**Kick-off: field spraying drone, 10 litre**

Contract sprayers who serve small farms want a battery-electric multi-rotor drone for plots that a tractor can't reach. A crew of two brings it on a small pickup, fills it at the field edge and flies many short sorties a day. We plan 200 a year.

**Work**
- Payload: 10 kg, as 10 litres of spray. A full tank must be spread within 6 minutes.
- Flight: 12 minutes per charge at a mean draw of 3 kW.
- Supply: 44.4 V nominal, to suit the crews' chargers. The battery is changed without tools.
- Full thrust: at least twice the take-off weight, for gusts.

**Size and mass**
- Packed without tools into a square of 900 mm, no higher than 650 mm.
- At most 20 kg with the battery in and the tank empty, so that two people can lift it.
- At least 100 mm between the tips of neighbouring propellers.

**Loads and surroundings**
- A landing at 5 g with a full tank. Count 580 N on the tank with what hangs from it, and 200 N on the battery.
- Crop chemicals, dust, daily hosing down, and up to 45 °C in the shade.

**Cost**
- Factory cost of 4,000 euros without battery and charger. Tooling must pay back within three years at this volume.

**Shop and suppliers**
We are a small drone maker. We have printers, a lathe, machining centres, a router, saws, a press brake and an assembly hall. Outside firms offer casting, forging, extrusion, laser cutting, welding, composite lay-up, spinning, plastics and rubber moulding of every kind, sheet forming, anodising and circuit boards.

Please come back with a layout, the main sizes, and a plain list of what is met, missed or still to be tested.

---

**What has to be lifted**

My mass budget is 14.9 kg with the battery. Adding up pieces and wiring points to about 17.0 kg, an estimate until one is weighed, so I size for the heavier figure. With 10 kg of spray that is 27 kg, or 265 N. Twice that is 530 N.

**Four rotors that still fit the pickup**

Six rotors might survive a motor failure, but they need two more arms, motors and controllers, and the cost aim rules that out. Four it is: 66 N each in a hover.

A fixed frame in 900 mm, with 84 mm motor mounts, leaves 816 mm between rotors. With the 100 mm tip gap the propellers could be 716 mm at most. I want 762 mm, because hover power falls with diameter: the smaller ones would take about 6% more. So the rotors stand 884 mm apart, which leaves 122 mm between tips, and the arms fold. All four swing 90° the same way round, like a pinwheel. With the blades folded back along the arms, the craft fits a square of about 810 mm set diagonally.

**Tank and battery share the middle**

A battery on the roof would raise the centre of mass, and one behind the tank would shift the balance as the tank empties. I put it across a saddle in the tank's top. The pack slides in from the side on a tray, meets its plug and is held by a sprung plunger. The saddle also forms a waist against sloshing. Its price is a front hump that is cut off from the filler above about 8 litres, so the hump gets a float breather.

**Plates and tubes**

Two 3 mm plates, 52 mm apart, hold four milled aluminium arm roots between them. At 150 N of thrust an arm brings 150 × 0.429 = 64 N m to its root. Over the 55 mm between the plates' middles that is 1.2 kN in each.

The plates are phenolic laminate. The lower one has about 290 cm³ before holes: some 0.4 kg, against 0.8 kg in aluminium. Carbon and epoxy would be stiffer, but the cost aim decides against it. The arm tubes are 35 × 2 mm in the same material. Their section modulus is 1,620 mm³, so 64 N m gives 40 MPa. Whether the laminate bears that when damp, at 45 °C and beside its holes is still to be worked out. Stiffness is doubtful too: at a modulus of about 7 GPa, a plain tube would rise 20 mm at full thrust.

**A joint that locks by hand**

Fork and tongue turn on a 6 mm spring pin, 15 mm beside the tube's axis, which leaves room for wires and hose. A cam latch would be quicker but pulls on one side only. I use a sleeve with an M46 × 1.5 thread that draws the faces together all round.

About 5 N m by hand should give 1.3 kN. Over the 22 mm radius this resists 29 N m before the faces part completely; one edge begins to open at about half that. Hovering brings 66 × 0.332 = 22 N m. Full thrust brings 50 N m, and there the sleeve takes the rest as extra tension. An O-ring brakes the sleeve against loosening.

**Motor, bearings and blades**

| Per rotor | Hover | Full thrust |
|---|---|---|
| Speed | 3,000 rpm | 4,500 rpm |
| Lift | 66 N | 66 × 1.5² = 148 N |
| Torque | 2.2 N m | 4.9 N m |

The bought frameless motor is rated at 2.5 N m continuously. At 0.080 N m/A, full thrust takes 61 A, or about 63 A with losses. The 80 A controller is limited to the motor's 65 A for 20 s, only 3% more on an estimated torque, so a thrust stand must show whether that is enough. The voltage is 4,500/120 + 63 × 0.045 = 40.3 V, which the pack should hold down to half charge.

Two 6901 bearings carry the lift. Rated at 2.9 kN, with 150 N of thrust counted double, one lasts (2,900/300)³ = 900 million turns, or 3,300 h at top speed.

Each blade pulls an estimated 2.9 kN, counted at the weight of glass-filled nylon; the carbon-filled nylon I use is about 6% lighter. A hub below and a bridge above hold its 10 mm steel sleeve in double shear. The 8 mm spigot, bored for M5, is the weakest place: 1,450 N on about 30 mm² is 48 MPa. Disc springs keep folded blades where they are put.

**Spray into the downwash**

A separate boom would have to fold as well. Instead, a nozzle hangs under each rotor, where the downwash carries the spray down. Four fan tips at about 0.5 L/min empty 10 litres in 5 minutes. The bought diaphragm pump gives up to 5 L/min. Anti-drip valves close below 0.7 bar. The liquid stays in plastic, rubber, brass and stainless steel, and a hose runs down inside each drop rod, so no glued joint is wetted.

**Landing at 5 g**

27 kg at 5 g is 1.32 kN. If one skid takes it all, each of its two legs gets 660 N. The legs splay 18°, so the force passes 95 mm outside the socket's mouth: 63 N m on a 20 × 1.5 mm aluminium tube, or 167 MPa. The socket then pulls its inner M4 screw with about 1 kN; round the screw's head the plate sees 15 MPa of shear.

Two sheet bands carry the tank. Of the 580 N, each band foot takes 145 N, 5.8 mm outside its nut, which bends the 1.5 mm sheet to about 110 MPa. The battery's 200 N puts about 50 N on each tray screw, with the same lever and sheet: about 40 MPa.

**Processes for 200 a year**

- Plates and walls are routed, tubes are sawn from stock, and hinges, mounts and hubs are turned or milled. None needs a mould.
- The canopy is vacuum-formed ASA. An injection tool of that size would not pay. Forming asks for draft and rounded edges.
- The tank is rotation-moulded HDPE with a 3 mm wall and mostly 25 mm radii, because it is hollow and in one piece.
- Blades come to 1,600 a year and skid tees to 800, so both are injection-moulded, the tees in PA6-GF30 and the blades in carbon-filled PA6-CF30. Narrow flutes in the blade's thick root let it cool without voids.

**Wires and hoses**

Each arm carries two 12 AWG wires, a signal pair and a 6 mm hose inside its tube. They pass the joint through a rubber-lined window beside the pin, with slack for folding. A split foam bung closes the tube towards the body. Two 4 AWG leads bring 74 A in a hover from the battery plug to bolted terminals on a distribution board.

**Building and servicing**

Roots, tray and landing gear go onto the lower plate first, then the tank with its pump, the hoses and the board. Finished arms are clamped in, followed by drops, walls, upper plate, hatch, canopy and battery. The propellers come last. A hatch opens over the board, and holes in the upper plate let a key reach the tank and arm screws. The controller's plug passes the mount, so a motor pod comes off without soldering.

**Check against the brief**

- 10 litres: to be tested with water.
- Tank spread in 6 minutes: 5 by calculation, to be tested.
- 12 minutes at 3 kW: to be tested. It takes 600 Wh of the pack's 710 Wh, which leaves only about 15% in reserve. A hover with a tank that stays full would last 16 Ah / 74 A = 13 minutes, to a flat pack.
- 44.4 V, and battery change without tools: met, with 12 cells of 3.7 V and a plunger pulled by hand.
- Twice the weight: 592/265 = 2.2 down to half charge, to be tested. Air at 45 °C is about 9% thinner than at 15 °C and leaves 2.0 at the same speed, so the hot case has to be calculated too.
- Packed size: met, about 810 mm square against 900, and 581 mm high over the aerial dome against 650.
- Packing without tools: missed. The locking sleeves need about 17 N m and a bare hand gives about 5, so this waits for the levers named below.
- 20 kg empty: met at 14.9 kg, and also at 17.0 kg.
- Tip gap: met, 122 mm against 100.
- 5 g landing: to be tested. The figures above leave out how the lower plate bends round the leg sockets, which must be calculated before the test.
- Chemicals, dust, washing and heat: to be tested, with the laminate's cut edges in mind.
- Cost and tooling payback: not costed. Prices for parts and tools must be set against the 4,000 euros and three years. Laminate in place of carbon, the formed canopy, stock tubes and four rotors serve it.

Weak spots that stay open:
- Arm stiffness, and the joint both in a hover and at full thrust, need a proof and vibration test. Carbon tubes of the same size would fit. To stay shut at full thrust the joint needs 50 / 0.011 = 4.5 kN, or about 17 N m on a clean, greased sleeve, so each sleeve must get a fold-out hand lever that latches flat, clear of the blades above. Its hinge and latch, and its room between the folded arms, are still to be worked out. The torque with dust in the thread is still to be measured.
- The blade root is estimated at 65 MPa beside its eye. Moist PA6-GF30 breaks near 110 MPa, less than twice that, so the blades are in dearer PA6-CF30. They still need an overspeed test: moist and at 45 °C, they must hold twice the pull, at 4,500 × √2 = 6,400 rpm.
- At 27 kg the craft passes 25 kg, where some rules change class. The buyer must say which ones bind the crews.
- One failed rotor brings it down. So the flight controller must be set to hold it inside a fence, which stands back from people by the distance it can travel while falling; that distance is still to be worked out, and may leave plot edges unsprayed.
- Nothing senses a loose locking sleeve: that safeguard is missed, and a pre-flight check stands in for it. A switch in each fork must keep the motors from starting until its sleeve is home, at the price of two more wires per arm; its place, seal and wiring are still to be worked out. It can't tell tight from finger-tight, so a tug on each lever stays in the check.
- Drawing the battery is the only hard isolator.
- The strainer has no cock and is cleaned with the tank empty.
- The lowest hose fitting is 45 mm above the ground, so stubble calls for a landing mat. Mat, strainer cock and a separate isolating switch are questions to the buyer, still unanswered.

The model that follows still lacks the levers and the switches. I won't release it for flight until both are in, arm tubes and lower plate are shown to hold, the fence's distance is set and the blades have passed their overspeed test.

design.py (build123d, millimetres) builds the pieces and their assembly, and ends with product, the parts list, where each made piece names the folder of its shop programs. Its other words: bodies: what moves as one, the first standing still; joins: how the copies of a body hold; joints: a tree, each at 0 in the pose drawn; stops: copies that meet at the end of a range; springs: their two ends; order: each copy with the way it comes from, and how far; show: about six seconds of the product at work; carries: the load of its use; yearly: how many are made in a year; spec: the ratings, loads, sizes and flows of such a product; drives: what moves each axis; tools: tool points with their payload; balances: it walks, flies, swims or balances; harnesses: wires and cables with their ends, holds and runs, cut to length; tolerances: datums, sizes and fits that matter, by piece. Part 1 of 4:

FILE: design.py
"""Ten-litre agricultural spraying quadcopter with folding arms and blades. The nose points to -Y."""
import functools
from math import cos, hypot, radians, sin, tan

from build123d import *


# ---- Threads
PITCH = {3: 0.5, 4: 0.7, 5: 0.8, 6: 1}
CLEAR = {3: 3.4, 4: 4.5, 5: 5.5}
CAP_HEAD = {3: 5.5, 4: 7, 6: 10}  # ISO 4762
SUNK_HEAD = {3: 6.72, 4: 8.96}  # ISO 10642
WASHER_M4 = (9, 4.3, 0.8)  # ISO 7089
CLINCH = {3: (4.2, 6.3, 1.5), 4: (5.4, 7.9, 2)}  # self-clinching nuts: hole, body, height
LEAD_IN = 0.5

# ---- Layout. Arms 1 to 4: front right, rear right, rear left, front left; all stand on their open stops.
# An arm's own frame stands on its rotor axis at the tube's centreline, with x pointing outward.
ROTOR_XY, ARM_Z, ARM_ANGLE = 442, 390, 42
CORNERS = [(1, -1), (1, 1), (-1, 1), (-1, -1)]
ROOT_AT, HINGE_AT = -429, -332
SLEEVE_PARKED = [-186, -220, -160, -101]
TUBE_D, TUBE_WALL, TUBE_SEAT = 35, 2, 35.1

# ---- Centre body
BODY_X, BODY_Y, BODY_CORNER = 135, 170, 186  # centre to the walls and to the corner facets
PLATE_T, PLATE_GAP, PLATE_RIM, CORNER_RIM, PLATE_R = 3, 52, 7, 10, 8
FLOOR_Z, CEILING_Z = ARM_Z - PLATE_GAP / 2, ARM_Z + PLATE_GAP / 2
BELLY_Z, DECK_Z = FLOOR_Z - PLATE_T, CEILING_Z + PLATE_T
WALL_T, END_WALL_L, SIDE_WALL_L = 2, 191, 251.5
TAB_W, TAB_H, TAB_R, TAB_AT, SLOT_L, SLOT_W = 14, 2.8, 1.5, 70, 19.4, 2.2
SPACER_D, SPACER_TAP = 7, 8
SPACER_AT = [(sx * x, sy * y) for x, y in ((124, 52), (60, 159)) for sx, sy in CORNERS]
WELL_W, WELL_L, HATCH_LAP, KEY_HOLE = 130, 140, 12, 9  # the way to the board, and to arm and tank screws
HATCH_SCREWS, HATCH_Z = [(sx * 69, sy * 74) for sx, sy in CORNERS], DECK_Z + PLATE_T
GROMMET_HOLE, GROMMET_BORE, GROMMET_D, GROMMET_LIP = 25, 19, 27.5, 1.5
HOSE_PORT, POWER_PORT, BELLY_PORT = (116, -88), (112, -20), (116, 88)
FLOOR_PORTS = [HOSE_PORT, (-HOSE_PORT[0], HOSE_PORT[1]), POWER_PORT, BELLY_PORT]
DECK_PORTS = [(-98, 0), (40, -105)]
LEAD_D, LEAD_PITCH, BELLY_LOOM_D = 8.4, 11, 6  # what the floor's grommets close round
CORNER_SEAL_D, CORNER_SEAL_AT, SLIT_SEAL_T = 5, (-15.5, 30.1), 2.2  # in the root's frame
BUNG_T, BUNG_SQUEEZE, BUNG_SLIT, BUNG_HOSE, BUNG_WIRES = 8, 1, 0.4, (6.2, 7), (9.4, -4)  # holes: diameter and height

# ---- Arm root, from its outer face inward
ROOT_L, ROOT_W, ROOT_NOSE, ROOT_FRAME, ROOT_WAIST, ROOT_RIB, ROOT_STOP, ROOT_R = 51, 56, 8, 9, 41, 10, 3, 4.5
ROOT_SLIT, LUG_L, LUG_H = 1.5, 11, 18
ROOT_SCREWS = [(x, y) for x in (-ROOT_NOSE - ROOT_FRAME / 2, -ROOT_L + ROOT_FRAME / 2) for y in (-23, 23)]
ROOT_TAP, PINCH_AT, LOCATE_AT, CANOPY_SCREW_AT = 8, (-36.5, 24.2), -28, -4

# ---- Folding joint, from the plane where its halves butt
PIN_D, PIN_L, PIN_Y, PIN_BORE, PIN_GRIP, KNUCKLE_R, KNUCKLE_BEVEL, FOLD = 6, 24, 15, 3.8, 0.04, 6, 0.8, 90
PIN_SPOT, PIN_MOUTH, PIN_DRIFT = 8.5, 6.6, 4.5
BUSH_D, BUSH_FLANGE_D, BUSH_FLANGE_T = 8, 10, 1
TONGUE_T, FORK_GAP, FORK_FLOOR, TONGUE_FLOOR, KNUCKLE_EDGE, POCKET_R = 12, 12.1, 7.1, 7.5, 6.3, 2.8
WINDOW_W, WINDOW_H, WINDOW_Y, HINGE_HEAD = 21, 24, -4, 10  # the way for wires and hose
LINER_T, LINER_L = 1, 11.5
HINGE_D, PILOT_D, PILOT_L, TONGUE_L, FORK_L, FORK_SOCKET = 41, 44.2, 14, 35, 78, 45
LOCK_D, LOCK_PITCH, LOCK_L, GROOVE_D, GROOVE_W, ORING_CORD = 46, 1.5, 9, 43, 2.6, 2
COLLAR_D, COLLAR_AT, COLLAR_L = 48, -16, 12
FORK_SCREWS, TONGUE_SCREW = (-45, -66), 27
SLEEVE_D, SLEEVE_L, SLEEVE_BORE, SLEEVE_LIP, SLEEVE_EYE = 51, 60, 44.3, 10, 35.3
SLEEVE_MOUTH_D, SLEEVE_MOUTH, SLEEVE_THREAD, SLEEVE_RELIEF = 46.55, 6.5, 8, 4
GRIP_L, GRIP_W, GRIP_AT = 22, 7, -23
INNER_TUBE_AT, OUTER_TUBE_AT, TUBE_END_AT = ROOT_AT - ROOT_L + ROOT_STOP, HINGE_AT + HINGE_HEAD, -55
INNER_TUBE_L, OUTER_TUBE_L = HINGE_AT - FORK_L + FORK_SOCKET - INNER_TUBE_AT, TUBE_END_AT - OUTER_TUBE_AT
TUBE_HOLE = 3.2

# ---- Motor mount, in the arm's frame
MOUNT_D, MOUNT_BORE, MOUNT_TOP, MOUNT_BOTTOM, MOUNT_DECK, MOUNT_R = 84, 79, 9, -13, 4, 7
NECK_D, NECK_FROM, NECK_TO, NECK_WALL, CAP_FROM, GUSSET_H = 41, -44, -100, 3, -70, 14.5
EAR_W, EAR_T, EAR_R, CAP_EAR_T, CAP_R, CAP_GAP, CAP_SPOT, MOUNT_LOCATE_AT = 56, 7, 10.5, 5, 5.5, 0.6, 6.5, -63
CAP_SCREWS = [(x, y) for x in (-78, -92) for y in (-24, 24)]
HOSE_SLOT_AT, HOSE_SLOT_L, HOSE_SLOT_W = -83, 24, 10
WIRE_WAY, WIRE_WAY_Z = (22, 15), -3.5  # an XT60 passes its liner
PHASE_AT, PHASE_SLOT, PHASE_D, PHASE_PITCH = 31, (20, 9), 4.6, 5.6
COVER_T, COVER_PCD, LOBE_D, LOBE_R = 3, 73, 9, 3.5
ESC_SCREWS, ESC_TOP, ESC_BOTTOM, ESC_X, ESC_W = [(0, -33), (0, 33)], 0, -11, (-16, 16), 56
GAP_PAD_T = 2.5  # squeezed to 2
DRAIN_D, DRAINS, WEEP_D = 4, [(35, 0), (0, -35), (0, 35)], 2  # in the cover and in the lens
LENS_AT, LENS_L, LENS_W, LENS_H, LENS_WALL = -28, 20, 32, 10, 1.6

# ---- Motor, in the arm's frame
BELL_D, BELL_TOP, BELL_WEB, BELL_BOSS_D, BELL_BOSS_Z, RING_BORE, RING_BOTTOM = 82, 41, 3, 40, 35.5, 79, 10.5
STATOR_D, STATOR_BORE, STATOR_Z, STATOR_H, SLOTS, POLES, AIR_GAP = 74, 50, 13, 22, 36, 42, 0.4
TOOTH_W, COIL_W, COIL_IN, COIL_OUT = 2.2, 4.6, 28, 35.5
SHAFT_D, BEARING_D, BEARING_W, RACE_D, RACE_SEAT, RACE_LIP = 12, 24, 6, 15.8, 15, 21  # bearing 6901
CARRIER_Z, CARRIER_TOP, CARRIER_FOOT, CARRIER_PCD, RACE_TOP = 8, 35, 47, 38, 33.5
CARRIER_SHOULDER, CARRIER_WELL, CARRIER_FLOOR = 53, (30, 45), 15
WELL_DRAIN_W, WELL_DRAIN_FROM, WELL_DRAIN_TOP = 5, 18, CARRIER_FLOOR + 1  # one to each side, clear of the phase leads
BEARING_Z = (CARRIER_Z, RACE_TOP - BEARING_W)
SPACER_BAND = 0.02  # on the length of each bearing spacer, and between the two of one motor
SHAFT_HEAD_D, SHAFT_HEAD_H, SHAFT_TAP, RETAINER_T, PRESS, BOND = 16, 2, 10, 3.5, 0.04, 0.06
VENT_D, VENT_PCD, VENTS = 12, 57.5, 8
TRIM_D, TRIM_W, TRIM_DEPTH = 74, 2.5, 1.5  # the groove for balancing putty

# ---- Propeller, from the bell's top
HUB_D, HUB_FLANGE, HUB_PCD, HUB_SEAT, HUB_WEB, HUB_R, HUB_RECESS, PIVOT_AT = 40, 5, 31, 8, 12, 5, 2.5, 25
PAD_D, PAD_T, PIVOT_D, WASHER_T, BRIDGE_T, BLADE_FOLD = 28, 9, 10, 0.5, 3, 90
PIVOT_HEAD_D, PIVOT_HEAD_T, SPIGOT_D, PIVOT_FIT, PIVOT_PLAY, PIVOT_TAP = 13, 2, 8, 0.03, 0.25, 12
PAD_RELIEF, DISC_D, DISC_T, DISC_GAP, DISC_BITE = 0.3, 20, 0.5, 0.7, 0.2
POST_H = PAD_T + 2 * WASHER_T + DISC_GAP
# From the pivot: span, leading edge y and z, trailing edge y and z, thickness, thickness at the edges.
BLADE_EDGE = 0.9
BLADE_ROWS = [(PAD_D / 2, PAD_D / 2, 0, -PAD_D / 2, 0, PAD_T, PAD_T), (26, 14, 0, -14.5, -0.6, 8.5, 6), (42, 15, 1, -19, -3.6, 7.2, 3),
              (65, 18, 3.8, -30, -9.4, 5.5, 1.3), (95, 21, 6, -39, -12, 4.6, BLADE_EDGE), (140, 22, 6.5, -41, -9.5, 4.3, BLADE_EDGE),
              (200, 20, 6, -38, -5.5, 3.8, BLADE_EDGE), (260, 17, 5, -32, -3, 3.2, BLADE_EDGE), (315, 11, 4, -25, -1.2, 2.5, BLADE_EDGE),
              (343, 4, 3.2, -19, 0.1, 1.9, BLADE_EDGE), (356, -5, 2.4, -14, 1.2, 1.4, BLADE_EDGE)]
# The root's flutes, and the web that they leave: span, height, twist, thickness
FLUTE_W, FLUTE_PITCH, FLUTE_FROM = 1.4, 4.7, 7.5
WEB_ROWS = [(-PAD_D / 2, 0, 0, 4.2), (24, 0, 0, 4.2), (42, -0.2, 8, 4.2), (62, 0.3, 15, 4.2), (85, 1.2, 17, 7)]

# ---- Spray drop, in the arm's frame
COVER_Z = MOUNT_BOTTOM - COVER_T
SPOOL_D, SPOOL_WAIST, SPOOL_H, SPOOL_RIM, HOLDER_D, HOLDER_END, HOLDER_SPIGOT = 28, 21, 12, 3, 18, -72, 15
HOLDER_SCREWS, HOLDER_TAP, DROP_BORE, DROP_BORE_TO = [(0, -6), (0, 6)], 6, 7, -30
ROD_D, ROD_BORE, ROD_L = 13, 10, 118
FEED_Z, FEED_ANGLE, FEED_L, FEED_R, FEED_WINDOW_Z, FEED_WINDOW_L = -64, 28, 51, 15, -62, 16  # the hose's way into the holder
COUPLER_D, COUPLER_L, PUSH_IN = 12, 32, 12
NOZZLE_D, NOZZLE_L, NOZZLE_SOCKET, VALVE_Z, VALVE_SEAT, VALVE_D = 14, 44, 15, -17, 20, 24
NOZZLE_SCREW = (-ROD_D / 2 - 6, 0, 10)
NOZZLE_INLET, VALVE_LIFT, VALVE_SPRING = 9, 1.5, (8, 0.7, 4, 13)  # the spring: outside, wire, from, to

# ---- Canopy, from its flange
GASKET_T, GASKET_GAP, GASKET_W, GASKET_STOP_D = 3, 2, 12, 6
CANOPY_T, CANOPY_H, CANOPY_SKIRT, CANOPY_DRAFT, CANOPY_R, CANOPY_LAP = 1.8, 151, 25, 3, 7, 3
CANOPY_TOP = (57, 62, 73)  # centre to the top's side, end and corner edges
SHOULDER_W, SHOULDER_H, SHOULDER_R = 11, 6, 6
BADGE_D, BADGE_H, BADGE_Z = 82, 2.5, 92
DOME_D, DOME_H, DOME_AT, DOME_HOLE = 62, 14.5, (0, 15), 64
TABLE_D, SEAL_T, SEAL_GAP, MAST_FLATS, MAST_TAP, AERIAL_LEAD_AT, AERIAL_LEAD_HOLE = 80, 5, 3.4, 8, 10, 18, 12
# From the dome's middle. Both pairs stand off centre, so that table and compass fit one way round only
MASTS, DOME_SCREWS, DOME_TAP = [(18, 16), (-18, 16)], [(14, -14), (-14, -14)], 6
CANOPY_Z = DECK_Z + GASKET_GAP
TABLE_Z = CANOPY_Z + CANOPY_H - CANOPY_T - SEAL_GAP - PLATE_T

# ---- Landing gear
LEG_D, LEG_WALL, LEG_SEAT, LEG_X, LEG_Y, LEG_SPLAY = 20, 1.5, 20.1, 104, 120, 18
FLANGE_T, FLANGE_X, FLANGE_W, FLANGE_SCREWS, FLANGE_STEP = 6, (-52, 24), 27, (-30, 18.5), -11
SOCKET_D, SOCKET_SHOULDER, SOCKET_FLOOR, SOCKET_L, SOCKET_BOLT = 26, 7.5, 6, 48, 32
SKID_L, FOOT_D, FOOT_BORE, FOOT_L, FOOT_END = 468, 34, 19.6, 60, 6  # lengths
TEE_D, TEE_SEAT, TEE_L, TEE_H, TEE_FLOOR, TEE_THROAT, TEE_BOLT, TEE_SKID_BOLT = 26, 20.2, 50, 48, 12, 18.2, 33, 18
LEG_TOP_Z = BELLY_Z - FLANGE_T
LEG_REACH = (LEG_TOP_Z - FOOT_D / 2) / cos(radians(LEG_SPLAY))
LEG_L, SKID_X = LEG_REACH - SOCKET_FLOOR - TEE_FLOOR, LEG_X + LEG_REACH * sin(radians(LEG_SPLAY))

# ---- Tank, at its height over the floor
INSERT_D, INSERT_L, INSERT_HEAD, INSERT_RIM = 9, 12, 14, 2
TANK_W, TANK_L, TANK_TOP, TANK_SUMP, TANK_WALL, TANK_R = 190, 410, LEG_TOP_Z - INSERT_RIM, 144, 3, 25
TANK_FALL, TANK_CHINES = 7, [(0, TANK_SUMP, 0), (42, TANK_SUMP, 24), (TANK_W / 2, 184, 58)]  # x, z and slope of each floor facet
NOSE_FLAT, NOSE_Z, NOSE_ANGLE = 56, 270, 18
SADDLE_L, SADDLE_Z, SADDLE_R, SADDLE_RIM = 168, 283, 5, 8  # battery bay and slosh waist
FILLER_D, FILLER_BORE, FILLER_FOOT, FILLER_ANGLE, FILLER_L, FILLER_THREAD = 60, 48, (0, 176, 300), 55, 80, 14
OUTLET_D, OUTLET_BORE, OUTLET_Z, OUTLET_THREAD = 32, 20, 122, 11
FILLER_NECK, OUTLET_NECK, BOSS_R, SCREEN_SEAT_D, SCREEN_SEAT = 18, 14, 2, 52, 1.5
HANGER_X, BREATHER_AT, BREATHER_HOLE = 60, (0, -150), 12
BREATHER_BORE, BREATHER_PORT, CAGE_BORE, CAGE_L, CAGE_FLOOR, FLOAT_D, FLOAT_L = 4, 3, 9, 18.5, 1.5, 8.6, 10
FLOAT_LIFT = CAGE_L - FLOAT_L - TANK_WALL + (CAGE_BORE - FLOAT_D) / 2
# Two bands pass under the tank, square to its floor, and carry it from the lower plate
BAND_Y, BAND_W, BAND_T, BAND_LINER_T, BAND_LINER_H, BAND_FOOT_X, BAND_SCREW_X = 118, 20, 1.5, 1, 160, 79, 87

# ---- Battery and its tray, which hangs from the lower plate, clear of the tank
PACK_X, PACK_W, PACK_H, PACK_PLAY, PACK_HEADROOM, HANDLE_L, HANDLE_W, HANDLE_T = (-104, 92), 156, 68, 0.5, 2, 32, 100, 8
TRAY_T, TRAY_X, TRAY_APRON, TRAY_FLANGE, TRAY_END = 1.5, (-95, 92), (-118, 144), (144, 192), (120, 44)
TRAY_SCREWS, FLOOR_WINDOW, WALL_WINDOW, TRAY_RIB = [(sx * 64, sy * 89) for sx, sy in CORNERS], (72, 54), (68, 40), 16
TRAY_W, TRAY_H = PACK_W + 2 * (PACK_PLAY + TRAY_T), TRAY_T + PACK_H + PACK_HEADROOM
PLUG_Z, PLUG_L, PLUG_W, PLUG_H, PLUG_NOSE, PLUG_FLANGE, PLUG_SCREWS = 24, 23, 36, 18, 14, 6, (-24, 24)
END_WALL_X = PACK_X[1] + PLUG_FLANGE
LATCH_AT, LATCH_HOLE, LATCH_PIN, LATCH_L, LATCH_STROKE, LATCH_SPRING = (-107.5, 58), 8.3, 6.35, 16, 7.5, (5.8, 0.5, -15, -2)

# ---- Pump and plumbing
PUMP_Y, PUMP_SHIFT, RADAR_Y, RADAR_SCREWS = -98, 13, 156, [(-30, 0), (30, 0)]
DAMPER_D, DAMPER_H, DAMPERS = 10, 10, [(sx * 31, sy * 39) for sx, sy in CORNERS]
BRACKET_W, BRACKET_L, PUMP_FEET = 78, 92, [(sx * 15, 6 + sy * 15) for sx, sy in CORNERS]
PUMP_D, PUMP_MOTOR_L, PUMP_HEAD_L, PUMP_HEAD_W, PUMP_DROP, PUMP_PORT_Y, NUT_L = 49, 55, 38, 62, 25, -26, 26
PUMP_COVER, LID_SCREWS, PUMP_SHAFT, ECCENTRIC, CRANKCASE_L, PORT_D, PORT_L = (30, 26, 32), [(-20, 0), (20, 0)], 6, 1.5, 17, 18, 10
DIAPHRAGM_D, DIAPHRAGM_T, DIAPHRAGM_SEAT = 40, 1.8, 1.5
PUMP_SCREWS = [(-19, 19), (0, 21), (19, 19), (-26, -11), (26, -11), (-18, -32), (0, -32), (18, -32)]
MAIN_HOSE, RISER_HOSE, ARM_HOSE = (12, 8), (8, 5), (6, 4)  # outside, bore
FITTING_WALL, FITTING_REACH, COLLET_BITE = 4, 24, 0.2
STRAINER_Z, SUCTION_Z, METER_AT, METER_L, ELBOW_X, TEE_AT = 88, 70, (-73, 40, 56), 34, -4, (-30, 110, 122)
SPLITTER_AT, SPLITTER_LEAN, SPLITTER_L, SPLITTER_PITCH = (135, HOSE_PORT[1], 298), 22, 32, 10
FITTING_BODY, FITTING_EAR_D, FITTING_EAR_T, ELBOW_EAR, TEE_EAR = MAIN_HOSE[0] + 2 * FITTING_WALL + 1, 9, 4, (-14, 16), (0, 15)
# The stay that holds elbow and tee, behind the pump
STAY_T, STAY_X, STAY_W, STAY_TIP, STAY_SCREWS = 2, -24, 28, 7, (66, 84)
STAY_TIE_D, STAY_TIES = 4, [(-20, 85), (-20, 93)]  # x and z of the holes for the meter lead's tie
STAY_Y = (METER_AT[1] + FITTING_BODY / 2, TEE_AT[1] - FITTING_BODY / 2)

# ---- Boards and avionics
BOARD_W, BOARD_L, BOARD_T, BOARD_R, STANDOFF_H = 112, 100, 2, 4, 10
BOARD_SCREWS, BOARD_HOLE = [(sx * 51, sy * 45) for sx, sy in CORNERS], 3.2
TERMINALS, TERMINAL_W, TERMINAL_H, LUG_T = [(42, POWER_PORT[1] + y) for y in (-10, 10)], 13, 10, 2  # plus, minus
TERMINAL_HOLE, TERMINAL_PINS = 1.6, [(2.54 * i, 2.54 * k) for i in range(-2, 3) for k in range(-2, 3)]
BOARD_Z = FLOOR_Z + STANDOFF_H
# Amps without end: all rotors at their rated 2.5 N m, on a pack that is down to 42 V. Hovering takes 74 A in all, full thrust 260 A for seconds
VOLTS, ROTOR_AMPS, PHASE_AMPS, PUMP_AMPS, MODULE_AMPS = 44.4, 24, 32, 1.5, 0.2
BRANCHES = {"+5V_RADAR": 0.3, "+5V_METER": 0.02, "+5V_LAMP": 0.2, "+5V_CAMERA": 0.6}  # the units outside, each behind a fuse of its own
BUS = ["CANH", "CANL", "GND"]
LINK = ["GND", "MOTOR3", "CANH", "CANL", "MOTOR2", "PUMP", "FLOW", "VSENSE", "MOTOR1", "MOTOR4", "GND", "GND"]
BELLY_PINS = ["+5V_RADAR", *BUS, "+5V_METER", "FLOW", "GND", "PUMP", "GND", "CANH", "CANL"]
LAMP_PINS, CAMERA_PINS = ["+5V_LAMP", *BUS], ["+5V_CAMERA", "GND"]
CONTROLLER, CONTROLLER_AT, CASE_R, PAD_FOAM, PAD_POCKET = (73, 53, 18), (0, -35), 3, 4, 1
CONTROLLER_Z = HATCH_Z - PAD_POCKET + PAD_FOAM
POWER_MODULE, POWER_MODULE_AT = (40, 54, 15), (-98, 61)
RECEIVER, RECEIVER_AT = (40, 52, 14), (98, 30)
SOCKET_Z, TIE_MOUNT, WALL_TIE_Z, ARM_TIE_AT, BELLY_TIE_AT = 7, (19, 6), 14, (44, 92, 55), (88, 56, 50)  # ties: x, y and heading
CAMERA_W, CAMERA_H, CAMERA_BROW, CAMERA_DEPTH, LAMP_X, LAMP_D, WALL_SCREW_X, WALL_TAP, WALL_HOLE = 96, 33, 41, 24, 32, 18, 18, 7, 12

ADD, CUT = Mode.ADD, Mode.SUBTRACT
FROM_BASE = (Align.CENTER, Align.CENTER, Align.MIN)


# ================================================================ Features
def block(x, y, z, mode=ADD):
    """A box between the limits x, y and z; a single number is a width about the axis."""
    spans = [sorted(v) if isinstance(v, tuple) else (-v / 2, v / 2) for v in (x, y, z)]
    with Locations(tuple((a + b) / 2 for a, b in spans)):
        Box(*(b - a for a, b in spans), mode=mode)


def rod(d, start, end, mode=ADD):
    way = Vector(end) - Vector(start)
    with Locations(Plane(Vector(start), z_dir=way)):
        Cylinder(d / 2, way.length, align=FROM_BASE, mode=mode)


def holes(d, points, z0, z1):
    with Locations(*[(x, y, min(z0, z1)) for x, y in points]):
        Cylinder(d / 2, abs(z1 - z0), align=FROM_BASE, mode=CUT)


def tap_drill_depth(d, depth):
    return depth + 3 * PITCH[d]


def tapped(d, points, z, depth):
    """Blind tapped holes from the face at z; a negative depth goes down."""
    holes(d, points, z, z + depth)
    holes(d - PITCH[d], points, z, z + tap_drill_depth(d, abs(depth)) * depth / abs(depth))


def turned(outline, axis=Axis.Z, mode=ADD):
    """Revolves an outline of (diameter, place along the axis)."""
    with BuildSketch(Plane.XZ, mode=Mode.PRIVATE) as half:
        Polygon(*[(d / 2, s) if axis == Axis.Z else (s, d / 2) for d, s in outline], align=None)
    revolve(half.sketch, axis, mode=mode)


def ring(outside, bore, s0, s1, axis=Axis.Z):
    with BuildPart() as part:
        turned([(bore, s0), (outside, s0), (outside, s1), (bore, s1)], axis)
    return part.part


def bolt_circle(d, count=4, start=45):
    return [(d / 2 * cos(a), d / 2 * sin(a)) for a in (radians(start + 360 * k / count) for k in range(count))]


def strip(plane, points, thickness, radius):
    """The section of a bent sheet, from the corners of its middle line and the inside radius of its bends."""
    with BuildSketch(plane, mode=Mode.PRIVATE) as section:
        with BuildLine() as middle:
            FilletPolyline(*points, radius=radius + thickness / 2)
        trace(middle.edges(), thickness)
    return section.sketch


def body_outline(rim, corner_rim):
    """The body's octagon, so far outside its walls and corner facets."""
    x, y, corner = BODY_X + rim, BODY_Y + rim, BODY_CORNER + corner_rim
    c, s = cos(radians(ARM_ANGLE)), sin(radians(ARM_ANGLE))
    facet = [(x, (corner - x * c) / s), ((corner - y * s) / c, y)]
    with BuildSketch(mode=Mode.PRIVATE) as outline:
        Polygon(*[(sx * u, sy * v) for sx, sy in CORNERS for u, v in facet[::sx * sy]], align=None)
        fillet(outline.vertices(), PLATE_R)
    return outline.sketch


def faceted(facets, radius, inset):
    """A body bounded by facets (point, normal) and their mirror images, with all edges rounded; inset gives the room in a shell."""
    with BuildPart(mode=Mode.PRIVATE) as part:
        Box(1000, 1000, 1000)
        for (x, y, z), (nx, ny, nz) in facets:
            for sx, sy in CORNERS:
                if (nx or sx > 0) and (ny or sy > 0):
                    split(bisect_by=Plane((sx * x, sy * y, z), z_dir=(sx * nx, sy * ny, nz)).offset(-radius), keep=Keep.BOTTOM)
        offset(amount=radius - inset, kind=Kind.ARC)
    return part.part


# ================================================================ Frames
def facing(point, way):
    """A place whose z points along way."""
    return Plane(Vector(point), z_dir=way).location


def spot(frame, x=0, y=0, z=0):
    return [round(v, 4) for v in (frame * Pos(x, y, z)).position]


def heading(frame, x=0, y=0, z=0):
    return [round(v, 6) for v in (frame * Pos(x, y, z)).position - frame.position]


def tank_floor(y):
    """A place on the middle line of the tank's floor; z points into the tank."""
    return Pos(0, y, TANK_SUMP + abs(y) * tan(radians(TANK_FALL))) * Rot(TANK_FALL * y / abs(y), 0, 0)


FLIP = Rot(180, 0, 0)
ARMS = [Pos(sx * ROTOR_XY, sy * ROTOR_XY, ARM_Z) * Rot(0, 0, 90 - 90 * sx + sx * sy * ARM_ANGLE) for sx, sy in CORNERS]
ROOTS = [arm * Pos(ROOT_AT, 0, 0) for arm in ARMS]
HINGES = [arm * Pos(HINGE_AT, 0, 0) for arm in ARMS]
HUBS = [arm * Pos(0, 0, BELL_TOP) for arm in ARMS]
PIVOTS = [hub * Pos(0, side * PIVOT_AT, HUB_SEAT) for hub in HUBS for side in (1, -1)]
FEED = Pos(0, 0, FEED_Z) * Rot(0, FEED_ANGLE - 90, 0)
VALVE = facing((VALVE_SEAT, 0, VALVE_Z), (1, 0, 0))
NOZZLES = [Pos(sx * ROTOR_XY, sy * ROTOR_XY, ARM_Z + HOLDER_END - ROD_L) * Rot(0, 0, 90 - 90 * sx) for sx, sy in CORNERS]
FLANGES = [Pos(sx * LEG_X, sy * LEG_Y, LEG_TOP_Z) * Rot(0, 0, 90 - 90 * sx) for sx, sy in CORNERS]
DOWN_LEG = Rot(0, 180 - LEG_SPLAY, 0)
LEGS = [flange * DOWN_LEG for flange in FLANGES]
TEES = [leg * Pos(0, 0, LEG_REACH) * FLIP * Rot(0, 0, 90 + 90 * sx * sy) for leg, (sx, sy) in zip(LEGS, CORNERS)]
SKIDS = [Pos(sx * SKID_X, 0, FOOT_D / 2) * Rot(0, -sx * LEG_SPLAY, 0) for sx in (1, -1)]
FILLER = Pos(*FILLER_FOOT) * Rot(FILLER_ANGLE - 90, 0, 0) * Pos(0, 0, FILLER_L)
FILLER_BOSS, OUTLET_BOSS = FILLER * Pos(0, 0, -FILLER_NECK), Pos(0, 0, OUTLET_Z + OUTLET_NECK) * FLIP
PUMP_SEAT, RADAR_SEAT = tank_floor(PUMP_Y), tank_floor(RADAR_Y)
STAY_SEATS = [tank_floor(y) * Pos(STAY_X, 0) * FLIP for y in STAY_SCREWS]
EARS = [facing((ELBOW_X + ELBOW_EAR[0], STAY_Y[0], METER_AT[2] + ELBOW_EAR[1]), (0, -1, 0)),
        facing((TEE_AT[0] + TEE_EAR[0], STAY_Y[1], TEE_AT[2] + TEE_EAR[1]), (0, 1, 0))]
BANDS = [Rot(0, 0, turn) * tank_floor(-BAND_Y) for turn in (0, 180)]
BAND_H = (BELLY_Z - 2 * BAND_T - BANDS[0].position.Z) / cos(radians(TANK_FALL))
BAND_TOP = Pos(0, 0, BAND_H) * Rot(TANK_FALL, 0, 0)  # level, where the bends of the feet begin
BAND_NUTS = [BAND_TOP * Pos(side * BAND_SCREW_X, 0, BAND_T) * FLIP for side in (1, -1)]
BRACKET = PUMP_SEAT * Pos(0, 0, -INSERT_RIM - DAMPER_H - COVER_T)
PUMP = BRACKET * Pos(0, PUMP_SHIFT, -PUMP_DROP)
PORTS = [PUMP * Pos(side * PUMP_HEAD_W / 2, PUMP_PORT_Y, 0) * Rot(0, side * 90, 0) for side in (1, -1)]
RADAR = RADAR_SEAT * Pos(0, 0, -INSERT_RIM)
HANGERS = [(sx * HANGER_X, sy * LEG_Y) for sx, sy in CORNERS]
INSERTS = ([Pos(x, y, TANK_TOP) for x, y in HANGERS] + [PUMP_SEAT * Pos(x, y) * FLIP for x, y in DAMPERS]
           + [RADAR_SEAT * Pos(x, y) * FLIP for x, y in RADAR_SCREWS] + STAY_SEATS)
SPLITTERS = [Pos(side * SPLITTER_AT[0], *SPLITTER_AT[1:]) * Rot(0, -side * SPLITTER_LEAN, 0) for side in (1, -1)]
TRAY = Pos(0, 0, BELLY_Z - TRAY_H)
PLUG, LATCH = TRAY * Pos(END_WALL_X, POWER_PORT[1], PLUG_Z), TRAY * Pos(*LATCH_AT)
NOSE, TAIL = Pos(0, -BODY_Y, ARM_Z) * Rot(90, 0, 0), Pos(0, BODY_Y, ARM_Z) * Rot(-90, 0, 0)
TIE_MOUNTS = [Pos(x, y, FLOOR_Z) * Rot(0, 0, turn) for x, y, turn in
              [*[(sx * ARM_TIE_AT[0], sy * ARM_TIE_AT[1], 90 - 90 * sx + sx * sy * ARM_TIE_AT[2]) for sx, sy in CORNERS], BELLY_TIE_AT]]
SIDES = [Rot(0, 0, turn) * Pos(0, -BODY_X, ARM_Z) * Rot(90, 0, 0) for turn in (90, -90)]
WALL_TIES = [side * Pos(0, WALL_TIE_Z, -WALL_T) * FLIP for side in SIDES]
ROOT_HOLES = [spot(root, x, y)[:2] for root in ROOTS for x, y in ROOT_SCREWS]
# Under the lower plate the heads stand proud, but for those over the leg sockets and over the battery's way out
CORNER_HOLES, BAY_HOLES = [at for at in ROOT_HOLES if abs(at[1]) > BODY_Y - 10], SPACER_AT[2:4]
SUNK_ROOT_HOLES, PROUD_SPACER_HOLES = [at for at in ROOT_HOLES if at not in CORNER_HOLES], [at for at in SPACER_AT if at not in BAY_HOLES]
BAND_HOLES = [spot(band * nut)[:2] for band in BANDS for nut in BAND_NUTS]
MAST_HOLES = [(DOME_AT[0] + x, DOME_AT[1] + y) for x, y in MASTS]
FLANGE_HOLES = [spot(flange, x)[:2] for flange in FLANGES for x in FLANGE_SCREWS]
PINCH_HOLES = [spot(root, *PINCH_AT)[:2] for root in ROOTS]
CANOPY_HOLES = [spot(root, CANOPY_SCREW_AT)[:2] for root in ROOTS]
WALL_SCREWS = [(-WALL_SCREW_X, 0), (WALL_SCREW_X, 0)]


# ================================================================ Centre body
def body_plate(ports, sunk_holes, sunk_face):
    with BuildPart(mode=Mode.PRIVATE) as part:
        with BuildSketch():
            add(body_outline(PLATE_RIM, CORNER_RIM))
            with GridLocations(2 * TAB_AT, 2 * BODY_Y - WALL_T, 2, 2):
                SlotOverall(SLOT_L, SLOT_W, mode=CUT)
            with GridLocations(2 * BODY_X - WALL_T, 2 * TAB_AT, 2, 2):
                SlotOverall(SLOT_L, SLOT_W, rotation=90, mode=CUT)
        extrude(amount=PLATE_T)
        holes(GROMMET_HOLE, ports, 0, PLATE_T)
        holes(CLEAR[3], SPACER_AT + ROOT_HOLES, 0, PLATE_T)
        with Locations(*[Pos(x, y) * sunk_face for x, y in sunk_holes]):
            CounterSinkHole(CLEAR[3] / 2, SUNK_HEAD[3] / 2, counter_sink_angle=90)
    return part.part


def make_lower_plate():
    with BuildPart() as part:
        add(body_plate(FLOOR_PORTS, SUNK_ROOT_HOLES + BAY_HOLES + BOARD_SCREWS, FLIP))
        holes(CLEAR[4], FLANGE_HOLES + HANGERS + BAND_HOLES + TRAY_SCREWS, 0, PLATE_T)
    return part.part


def make_upper_plate():
    with BuildPart() as part:
        add(body_plate(DECK_PORTS, ROOT_HOLES, Pos(0, 0, PLATE_T)))
        holes(CLEAR[3], CANOPY_HOLES, 0, PLATE_T)
        holes(CLEAR[4], PINCH_HOLES, 0, PLATE_T)
        holes(KEY_HOLE, HANGERS + BAND_HOLES + [spot(root, LOCATE_AT)[:2] for root in ROOTS], 0, PLATE_T)
        holes(CLINCH[3][0], HATCH_SCREWS, 0, PLATE_T)
        with BuildSketch():
            RectangleRounded(WELL_W, WELL_L, PLATE_R)
        extrude(amount=PLATE_T, mode=CUT)
    return part.part


def make_hatch():
    with BuildPart() as part:
        with BuildSketch():
            RectangleRounded(WELL_W + 2 * HATCH_LAP, WELL_L + 2 * HATCH_LAP, PLATE_R)
        extrude(amount=PLATE_T)
        holes(CLEAR[3], HATCH_SCREWS, 0, PLATE_T)
        holes(CLEAR[4], MAST_HOLES, 0, PLATE_T)
        with BuildSketch(Plane.XY.offset(PLATE_T)):  # the pocket squares the flight controller's pad with the compass
            with Locations(CONTROLLER_AT):
                RectangleRounded(CONTROLLER[0] + 0.2, CONTROLLER[1] + 0.2, CASE_R + 0.1)
        extrude(amount=-PAD_POCKET, mode=CUT)
    return part.part


def wall(length):
    with BuildPart(mode=Mode.PRIVATE) as part:
        with BuildSketch() as outline:
            Rectangle(length, PLATE_GAP)
            with Locations((-TAB_AT, 0), (TAB_AT, 0)):
                Rectangle(TAB_W, PLATE_GAP + 2 * TAB_H)
            fillet([v for v in outline.vertices() if abs(v.Y) < PLATE_GAP / 2 + 1 and abs(v.X) < length / 2 - 1], TAB_R)
        extrude(amount=-WALL_T)
    return part.part


def make_side_wall():
    with BuildPart() as part:
        add(wall(SIDE_WALL_L))
    return part.part


def make_end_wall():
    with BuildPart() as part:
        add(wall(END_WALL_L))
        holes(CLEAR[3], WALL_SCREWS, 0, -WALL_T)
        holes(WALL_HOLE, [(0, 0)], 0, -WALL_T)
    return part.part


def make_spacer():
    with BuildPart() as part:
        Cylinder(SPACER_D / 2, PLATE_GAP, align=FROM_BASE)
        tapped(3, [(0, 0)], 0, SPACER_TAP)
        tapped(3, [(0, 0)], PLATE_GAP, -SPACER_TAP)
    return part.part


def make_arm_root():
    """Slit clamp for the inner tube: two frames that the plates screw to, and a slim waist with the pinch lug."""
    outer, inner = -ROOT_NOSE - ROOT_FRAME, -ROOT_L + ROOT_FRAME
    with BuildPart() as part:
        with BuildSketch(Plane.YZ) as nose:
            Circle(ROOT_WAIST / 2)
            Rectangle(ROOT_RIB, PLATE_GAP)
            fillet([v for v in nose.vertices() if abs(v.X) < ROOT_RIB and abs(v.Y) < ROOT_WAIST / 2], ROOT_R)
        extrude(amount=-ROOT_NOSE)
        block((-ROOT_L, -ROOT_NOSE), ROOT_W, PLATE_GAP)
        with BuildSketch():
            with Locations(((outer + inner) / 2, -ROOT_WAIST), ((outer + inner) / 2, ROOT_WAIST)):
                RectangleRounded(outer - inner, ROOT_WAIST, ROOT_R)
        extrude(amount=PLATE_GAP, both=True, mode=CUT)
        for side in (1, -1):
            block((inner, outer), ROOT_W, (side * ROOT_WAIST / 2, side * PLATE_GAP), CUT)
        with BuildSketch() as lug:
            Polygon((inner, 0), (outer, 0), (outer, ROOT_WAIST / 2), (inner + LUG_L, ROOT_WAIST / 2), (inner + LUG_L, ROOT_W / 2), (inner, ROOT_W / 2), align=None)
            fillet(lug.vertices().sort_by_distance((inner + LUG_L, ROOT_WAIST / 2))[0], ROOT_R)
        extrude(amount=LUG_H / 2, both=True)
        stop, bore = -ROOT_L + ROOT_STOP, TUBE_D - 2 * TUBE_WALL
        turned([(0, 0), (TUBE_SEAT + 2 * LEAD_IN, 0), (TUBE_SEAT, -LEAD_IN), (TUBE_SEAT, stop), (bore, stop), (bore, -ROOT_L), (0, -ROOT_L)], Axis.X, CUT)
        block((-ROOT_L, 0), (0, ROOT_W), ROOT_SLIT, CUT)
        holes(CLEAR[4], [PINCH_AT], 0, LUG_H / 2)
        holes(4, [PINCH_AT], 0, -LUG_H / 2)
        holes(3, [(LOCATE_AT, 0), (CANOPY_SCREW_AT, 0)], 0, PLATE_GAP)
        tapped(3, ROOT_SCREWS, PLATE_GAP / 2, -ROOT_TAP)
        tapped(3, ROOT_SCREWS, -PLATE_GAP / 2, ROOT_TAP)
    return part.part


def make_corner_seal():
    with BuildPart() as part:
        Cylinder(CORNER_SEAL_D / 2, PLATE_GAP)
    return part.part


def make_slit_seal():
    with BuildPart() as part:
        block(ROOT_FRAME, (TUBE_SEAT / 2, ROOT_W / 2), SLIT_SEAL_T)
    return part.part


def make_root_bung():
    """Closed-cell foam that shuts the arm's tube off from the bay. It is slit to go over hose and wires, which slide in it as the arm folds."""
    with BuildPart() as part:
        with BuildSketch():
            Circle((TUBE_D + BUNG_SQUEEZE) / 2 - TUBE_WALL)
            for d, y in (BUNG_HOSE, BUNG_WIRES):
                with Locations((0, y)):
                    Circle(d / 2, mode=CUT)
                    Rectangle(BUNG_SLIT, TUBE_D, align=(Align.CENTER, Align.MIN if y > 0 else Align.MAX), mode=CUT)
        extrude(amount=BUNG_T)
    return part.part


# ================================================================ Canopy
def canopy_facets():
    """The facets of the skirt with its shoulder, and those of the hood that rises from it."""
    lean, base = tan(radians(CANOPY_DRAFT)), ((0, 0, -CANOPY_SKIRT), (0, 0, -1))
    skirt, hood = [base, ((0, 0, 2 * CANOPY_SKIRT), (0, 0, 1))], [base, ((0, 0, CANOPY_H), (0, 0, 1))]
    for (c, s), foot, top in zip(((1, 0), (0, 1), (cos(radians(ARM_ANGLE)), sin(radians(ARM_ANGLE)))),
                                 (BODY_X + CANOPY_LAP, BODY_Y + CANOPY_LAP, BODY_CORNER), CANOPY_TOP):
        brim = foot - lean * CANOPY_SKIRT
        skirt += [((brim * c, brim * s, CANOPY_SKIRT), (c, s, slope)) for slope in (lean, SHOULDER_W / SHOULDER_H)]
        hood.append(((top * c, top * s, CANOPY_H), (c, s, (brim - SHOULDER_W - top) / (CANOPY_H - CANOPY_SKIRT - SHOULDER_H))))
    return skirt, hood


@functools.cache
def canopy_body(inset):
    """The eight-sided hood on its shouldered skirt, with the raised round badge on its front facet."""
    skirt, hood = canopy_facets()
    (_, top, _), (_, _, slope) = hood[3]
    front = Plane((0, -top - slope * (CANOPY_H - BADGE_Z), BADGE_Z), z_dir=(0, -1, slope))
    with BuildPart(mode=Mode.PRIVATE) as part:
        add(faceted(hood, CANOPY_R, inset))
        split(bisect_by=Plane.XY.offset(CANOPY_SKIRT + 1))
        add(faceted(skirt, CANOPY_R, inset))
        fillet(part.edges(Select.NEW), SHOULDER_R + inset)
        with Locations(front.offset(-inset)):
            Cone(BADGE_D / 2 + BADGE_H - inset / 2, BADGE_D / 2 - BADGE_H - inset / 2, 2 * BADGE_H)
    return part.part


def make_canopy():
    with BuildPart() as part:
        add(canopy_body(0))
        split(bisect_by=Plane.XY)
        extrude(body_outline(PLATE_RIM, CORNER_RIM), CANOPY_T, dir=(0, 0, 1))
        fillet(part.faces().filter_by(Plane.XY).sort_by(Axis.Z)[1].inner_wires()[0].edges(), 1)
        add(canopy_body(CANOPY_T), mode=CUT)
        holes(DOME_HOLE, [DOME_AT], 0, CANOPY_H)
        holes(CLEAR[3], CANOPY_HOLES, 0, CANOPY_T)
    return part.part


def make_canopy_gasket():
    with BuildPart() as part:
        with BuildSketch():
            add(body_outline(PLATE_RIM, CORNER_RIM))
            add(body_outline(PLATE_RIM - GASKET_W, CORNER_RIM - GASKET_W), mode=CUT)
        extrude(amount=GASKET_T)
        holes(GASKET_STOP_D, CANOPY_HOLES, 0, GASKET_T)
    return part.part


def make_canopy_spacer():
    return ring(GASKET_STOP_D, 3.2, 0, GASKET_GAP)


def make_mast():
    with BuildPart() as part:
        with BuildSketch():
            RegularPolygon(MAST_FLATS / 2, 6, major_radius=False)
        extrude(amount=TABLE_Z - HATCH_Z)
        tapped(4, [(0, 0)], 0, MAST_TAP)
        tapped(4, [(0, 0)], TABLE_Z - HATCH_Z, -MAST_TAP)
    return part.part


def make_mast_table():
    with BuildPart() as part:
        Cylinder(TABLE_D / 2, PLATE_T, align=FROM_BASE)
        holes(AERIAL_LEAD_HOLE, [(AERIAL_LEAD_AT, 0)], 0, PLATE_T)
        holes(CLEAR[3], DOME_SCREWS, 0, PLATE_T)
        with Locations(*[(x, y, PLATE_T) for x, y in MASTS]):
            CounterSinkHole(CLEAR[4] / 2, SUNK_HEAD[4] / 2, counter_sink_angle=90)
    return part.part


def make_dome_seal():
    return ring(TABLE_D, DOME_D - 1, 0, SEAL_T)


# ================================================================ Arms and folding joints
def make_inner_tube():
    with BuildPart() as part:
        add(ring(TUBE_D, TUBE_D - 2 * TUBE_WALL, 0, INNER_TUBE_L, Axis.X))
        holes(TUBE_HOLE, [(ROOT_AT + LOCATE_AT - INNER_TUBE_AT, 0)], 0, TUBE_D)
        for x in FORK_SCREWS:
            rod(TUBE_HOLE, (HINGE_AT + x - INNER_TUBE_AT, -TUBE_D, 0), (HINGE_AT + x - INNER_TUBE_AT, TUBE_D, 0), CUT)
    return part.part


def make_outer_tube():
    with BuildPart() as part:
        add(ring(TUBE_D, TUBE_D - 2 * TUBE_WALL, 0, OUTER_TUBE_L, Axis.X))
        rod(TUBE_HOLE, (TONGUE_SCREW - HINGE_HEAD, -TUBE_D, 0), (TONGUE_SCREW - HINGE_HEAD, TUBE_D, 0), CUT)
        holes(TUBE_HOLE, [(MOUNT_LOCATE_AT - OUTER_TUBE_AT, 0)], 0, TUBE_D)
        with BuildSketch():
            with Locations((HOSE_SLOT_AT - OUTER_TUBE_AT, 0)):
                SlotOverall(HOSE_SLOT_L, HOSE_SLOT_W)
        extrude(amount=-TUBE_D, mode=CUT)
    return part.part


def knuckle(way):
    """Cuts a hinge half's nose, which points this way along x, back to the round knuckle, and opens the window beside it."""
    with BuildSketch(mode=Mode.PRIVATE) as waste:
        with Locations((way * KNUCKLE_R, 0)):
            Rectangle(2 * KNUCKLE_R, COLLAR_D)
        with Locations((0, PIN_Y)):
            Circle(KNUCKLE_R, mode=CUT)
    extrude(waste.sketch, COLLAR_D, both=True, mode=CUT)
    with BuildSketch(Plane.YZ, mode=Mode.PRIVATE) as window:
        with Locations((WINDOW_Y, 0)):
            SlotOverall(WINDOW_H, WINDOW_W, rotation=90)
    extrude(window.sketch, HINGE_HEAD, both=True, mode=CUT)


def bevel_nose(way, cheek, into):
    """The lead-in on the knuckle's tip at both cheeks, z = +-cheek; into is the way along z from the upper cheek into the metal."""
    tip = way * KNUCKLE_R
    with BuildSketch(Plane.XZ, mode=Mode.PRIVATE) as bevels:
        Polygon((tip, cheek), (tip - way * KNUCKLE_BEVEL, cheek), (tip, cheek + into * KNUCKLE_BEVEL), align=None)
        mirror(about=Plane.XZ)
    extrude(bevels.sketch, COLLAR_D, both=True, mode=CUT)


def fork_outlines():
    nose, land, socket = KNUCKLE_R + 1, -LOCK_L - GROOVE_W, -FORK_L + FORK_SOCKET
    outside = [(PILOT_D, nose), (PILOT_D, -1), (LOCK_D, -2), (LOCK_D, -LOCK_L), (GROOVE_D, -LOCK_L), (GROOVE_D, land), (LOCK_D, land),
               (LOCK_D, COLLAR_AT), (COLLAR_D, COLLAR_AT), (COLLAR_D, COLLAR_AT - COLLAR_L + 3), (HINGE_D, COLLAR_AT - COLLAR_L - 1),
               (HINGE_D, -FORK_L + 1), (HINGE_D - 2, -FORK_L)]
    inside = [(TUBE_SEAT + 2 * LEAD_IN, -FORK_L), (TUBE_SEAT, -FORK_L + LEAD_IN), (TUBE_SEAT, socket), (TUBE_D - 2, socket), (TUBE_D - 2, -HINGE_HEAD)]
    return outside, inside


def make_hinge_fork():
    outside, inside = fork_outlines()
    with BuildPart() as part:
        turned([(0, outside[0][1]), *outside, *inside, (0, -HINGE_HEAD)], Axis.X)
        knuckle(1)
        block((-FORK_FLOOR, 2 * KNUCKLE_R), (0, COLLAR_D), FORK_GAP, CUT)
        bevel_nose(1, FORK_GAP / 2, 1)
        # The pin enters by a spot face and stops on a shoulder; the small hole is for a drift
        holes(PIN_SPOT, [(0, PIN_Y)], PIN_L / 2, COLLAR_D)
        with Locations((0, PIN_Y, PIN_L / 2)):
            CounterSinkHole(PIN_D / 2, PIN_MOUTH / 2, PIN_L, 90)
        holes(PIN_DRIFT, [(0, PIN_Y)], -COLLAR_D, 0)
        for x in FORK_SCREWS:
            rod(3, (x, -HINGE_D, 0), (x, HINGE_D, 0), CUT)
    return part.part


def tongue_outlines():
    outside = [(PILOT_D, -KNUCKLE_R - 1), (PILOT_D, PILOT_L - 2), (HINGE_D, PILOT_L), (HINGE_D, TONGUE_L - 1), (HINGE_D - 1.4, TONGUE_L)]
    inside = [(TUBE_SEAT + 2 * LEAD_IN, TONGUE_L), (TUBE_SEAT, TONGUE_L - LEAD_IN), (TUBE_SEAT, HINGE_HEAD)]
    return outside, inside


def make_hinge_tongue():
    outside, inside = tongue_outlines()
    with BuildPart() as part:
        turned([(0, outside[0][1]), *outside, *inside, (0, HINGE_HEAD)], Axis.X)
        knuckle(-1)
        with BuildSketch(Plane.YZ):
            with Locations((KNUCKLE_EDGE, TONGUE_T / 2)):
                RectangleRounded(HINGE_D, HINGE_D, POCKET_R, align=Align.MIN)
            mirror(about=Plane.XZ)
        extrude(amount=TONGUE_FLOOR, both=True, mode=CUT)
        bevel_nose(-1, TONGUE_T / 2, -1)
        holes(BUSH_D, [(0, PIN_Y)], -TONGUE_T, TONGUE_T)
        holes(BUSH_FLANGE_D, [(0, PIN_Y)], TONGUE_T / 2 - BUSH_FLANGE_T, TONGUE_T)
        rod(3, (TONGUE_SCREW, -HINGE_D, 0), (TONGUE_SCREW, HINGE_D, 0), CUT)
    return part.part


def bush_outline():
    half, barrel, flange = TONGUE_T / 2, BUSH_D - BOND, BUSH_FLANGE_D - 0.2
    return [(barrel - 0.6, -half), (barrel, -half + LEAD_IN), (barrel, half - BUSH_FLANGE_T), (flange, half - BUSH_FLANGE_T), (flange, half)]


def make_hinge_bush():
    with BuildPart() as part:
        turned([(PIN_D, -TONGUE_T / 2), *bush_outline(), (PIN_D + 2 * LEAD_IN, TONGUE_T / 2), (PIN_D, TONGUE_T / 2 - LEAD_IN)])
    return part.part


def make_liner(long, wide, length):
    """A length of rubber sleeving, bonded into a hole to keep wires and hose off its edges."""
    with BuildPart() as part:
        with BuildSketch():
            for less, mode in ((0.1, ADD), (0.1 + 2 * LINER_T, CUT)):
                SlotOverall(long - less, wide - less, mode=mode)
        extrude(amount=length)
    return part.part


def sleeve_outlines():
    thread = -SLEEVE_L + SLEEVE_MOUTH
    relief = thread + SLEEVE_THREAD
    outside = [(SLEEVE_D - 4, 0), (SLEEVE_D, -2), (SLEEVE_D, -SLEEVE_L + 1), (SLEEVE_D - 2, -SLEEVE_L)]
    inside = [(SLEEVE_MOUTH_D + 1, -SLEEVE_L), (SLEEVE_MOUTH_D, -SLEEVE_L + 1), (SLEEVE_MOUTH_D, thread), (LOCK_D, thread), (LOCK_D, relief),
              (SLEEVE_MOUTH_D, relief), (SLEEVE_MOUTH_D, relief + SLEEVE_RELIEF), (SLEEVE_BORE, relief + SLEEVE_RELIEF),
              (SLEEVE_BORE, -SLEEVE_LIP), (SLEEVE_EYE + 0.6, -SLEEVE_LIP), (SLEEVE_EYE, -SLEEVE_LIP + LEAD_IN), (SLEEVE_EYE, -LEAD_IN), (SLEEVE_EYE + 0.6, 0)]
    return outside, inside

def make_lock_sleeve():
    """Union nut, M46 x 1.5: it slides over the tongue, screws onto the fork and draws the two together by its lip.
    Thread and lip are greased, so that 5 N m gives 1,300 N. Its mouth then lies 3.5 mm past the O-ring, which brakes it for over two turns."""
    outside, inside = sleeve_outlines()
    with BuildPart() as part:
        turned([*outside, *inside], Axis.X)
        for plane in (Plane.XY, Plane.XZ):
            with BuildSketch(plane):
                with Locations((GRIP_AT, 0)):
                    SlotOverall(GRIP_L, GRIP_W)
            extrude(amount=SLEEVE_D, both=True, mode=CUT)
    return part.part


# ================================================================ Motor mount
def make_motor_mount():
    """A cup for the speed controller, open below, whose deck carries the motor and whose neck is the tube's saddle."""
    ceiling, bore = MOUNT_TOP - MOUNT_DECK, TUBE_D - 2
    with BuildPart() as part:
        with BuildSketch(Plane.XY.offset(MOUNT_BOTTOM)) as plan:
            Circle(MOUNT_D / 2)
            Rectangle(-NECK_FROM, EAR_W, align=(Align.MAX, Align.CENTER))
            fillet([v for v in plan.vertices() if NECK_FROM + 1 < v.X < 0], MOUNT_R)
        extrude(amount=MOUNT_TOP - MOUNT_BOTTOM)
        with BuildSketch(Plane.YZ.offset(NECK_FROM)) as ears:
            Circle(NECK_D / 2)
            Rectangle(EAR_W, EAR_T, align=(Align.CENTER, Align.MAX))
            fillet([v for v in ears.vertices() if abs(v.X) < EAR_W / 2 - 1 and v.Y < -1], EAR_R)
            Polygon((-EAR_W / 2, 0), (EAR_W / 2, 0), (EAR_W / 4, GUSSET_H), (-EAR_W / 4, GUSSET_H), align=None)
        extrude(amount=NECK_TO - NECK_FROM)
        block((NECK_TO, CAP_FROM), EAR_W, (0, NECK_D), CUT)
        turned([(0, NECK_TO), (TUBE_SEAT + 2 * LEAD_IN, NECK_TO), (TUBE_SEAT, NECK_TO + LEAD_IN), (TUBE_SEAT, TUBE_END_AT), (0, TUBE_END_AT)], Axis.X, CUT)
        rod(bore, (NECK_TO, 0, 0), (NECK_FROM - NECK_WALL, 0, 0), CUT)
        with BuildSketch(Plane.XY.offset(MOUNT_BOTTOM)) as room:
            Circle(MOUNT_BORE / 2)
            with Locations(*bolt_circle(COVER_PCD)):
                Circle(LOBE_D / 2, mode=CUT)
            with Locations(*[(x, y * 1.15) for x, y in ESC_SCREWS]):
                SlotCenterToCenter(10, LOBE_D, rotation=90, mode=CUT)
            fillet([v for v in room.vertices() if Vector(v).length > MOUNT_BORE / 2 - 0.1 and abs(v.Y) > 1], LOBE_R)
        extrude(amount=ceiling - MOUNT_BOTTOM, mode=CUT)
        with BuildSketch(Plane.XY.offset(MOUNT_BOTTOM)):
            Circle(MOUNT_BORE / 2)
            Rectangle(3 * LOBE_D, MOUNT_D, mode=Mode.INTERSECT)
        extrude(amount=ESC_TOP - MOUNT_BOTTOM, mode=CUT)
        with BuildSketch(Plane.YZ):
            with Locations((0, WIRE_WAY_Z)):
                SlotOverall(*WIRE_WAY)
        extrude(amount=TUBE_END_AT, mode=CUT)
        holes(CARRIER_FOOT + 0.1, [(0, 0)], CARRIER_Z, MOUNT_TOP)
        holes(RACE_LIP, [(0, 0)], ceiling, MOUNT_TOP)
        holes(CLEAR[4], bolt_circle(CARRIER_PCD), ceiling, MOUNT_TOP)
        with BuildSketch(Plane.XY.offset(ceiling)):
            with Locations((PHASE_AT, 0)):
                SlotOverall(*PHASE_SLOT, rotation=90)
        extrude(amount=MOUNT_DECK, mode=CUT)
        with BuildSketch():
            with Locations((HOSE_SLOT_AT, 0)):
                SlotOverall(HOSE_SLOT_L, HOSE_SLOT_W)
        extrude(amount=-NECK_D, mode=CUT)
        holes(3, CAP_SCREWS, 0, -NECK_D)
        holes(3, [(MOUNT_LOCATE_AT, 0)], 0, NECK_D)
        tapped(3, bolt_circle(COVER_PCD), MOUNT_BOTTOM, 6)
        tapped(3, ESC_SCREWS, ESC_TOP, 5)
    return part.part


def make_mount_cap():
    with BuildPart() as part:
        with BuildSketch(Plane.YZ.offset(NECK_TO)) as section:
            Circle(NECK_D / 2)
            Rectangle(EAR_W, 2 * CAP_EAR_T)
            fillet([v for v in section.vertices() if abs(v.X) < EAR_W / 2 - 1], CAP_R)
            Circle(TUBE_D / 2, mode=CUT)
        extrude(amount=CAP_FROM - NECK_TO - CAP_GAP)
        split(bisect_by=Plane.XY.offset(CAP_GAP))
        holes(CLEAR[3], CAP_SCREWS, 0, NECK_D)
        holes(CAP_SPOT, CAP_SCREWS, CAP_EAR_T, NECK_D)
    return part.part


def make_mount_cover():
    with BuildPart() as part:
        with BuildSketch():
            Circle(MOUNT_D / 2)
            with Locations((LENS_AT, 0)):
                RectangleRounded(LENS_L - 6, LENS_W - 6, 3, mode=CUT)
        extrude(amount=COVER_T)
        holes(CLEAR[3], bolt_circle(COVER_PCD) + HOLDER_SCREWS, 0, COVER_T)
        holes(DRAIN_D, DRAINS, 0, COVER_T)
    return part.part


def make_phase_seal():
    """Bonded into the deck's slot, it closes round each of the motor's three leads."""
    with BuildPart() as part:
        with BuildSketch():
            SlotOverall(*PHASE_SLOT, rotation=90)
            with GridLocations(0, PHASE_PITCH, 1, 3):
                Circle(PHASE_D / 2, mode=CUT)
        extrude(amount=MOUNT_DECK)
    return part.part


def make_gap_pad():
    """Leads the speed controller's heat into the cover, which stands in the downwash."""
    with BuildPart() as part:
        with BuildSketch():
            RectangleRounded(ESC_X[1] - ESC_X[0] - 2, ESC_W - 2, 3)
        extrude(amount=GAP_PAD_T)
        holes(CAP_SPOT, HOLDER_SCREWS, 0, GAP_PAD_T)
    return part.part


def lens_body(inset):
    with BuildPart(mode=Mode.PRIVATE) as part:
        with BuildSketch():
            RectangleRounded(LENS_L - 2 * inset, LENS_W - 2 * inset, 5 - inset)
        extrude(amount=LENS_H - inset, taper=3)
        fillet(part.edges().group_by(Axis.Z)[-1], 2.5 - inset)
    return part.part


def make_lamp_lens():
    with BuildPart() as part:
        add(lens_body(0))
        add(lens_body(LENS_WALL), mode=CUT)
        holes(WEEP_D, [(0, 0)], 0, LENS_H)
    return part.part


# ================================================================ Motor
def carrier_outlines():
    seat = STATOR_BORE - 0.05
    outside = [(CARRIER_FOOT - 0.6, CARRIER_Z), (CARRIER_FOOT, CARRIER_Z + 0.3), (CARRIER_FOOT, STATOR_Z - 1.5), (CARRIER_SHOULDER, STATOR_Z - 1.5),
               (CARRIER_SHOULDER, STATOR_Z), (seat, STATOR_Z), (seat, CARRIER_TOP - LEAD_IN), (seat - 2 * LEAD_IN, CARRIER_TOP)]
    inside = [(RACE_LIP, CARRIER_TOP), (RACE_LIP, RACE_TOP), (BEARING_D, RACE_TOP), (BEARING_D, CARRIER_Z + LEAD_IN), (BEARING_D + 2 * LEAD_IN, CARRIER_Z)]
    return outside, inside
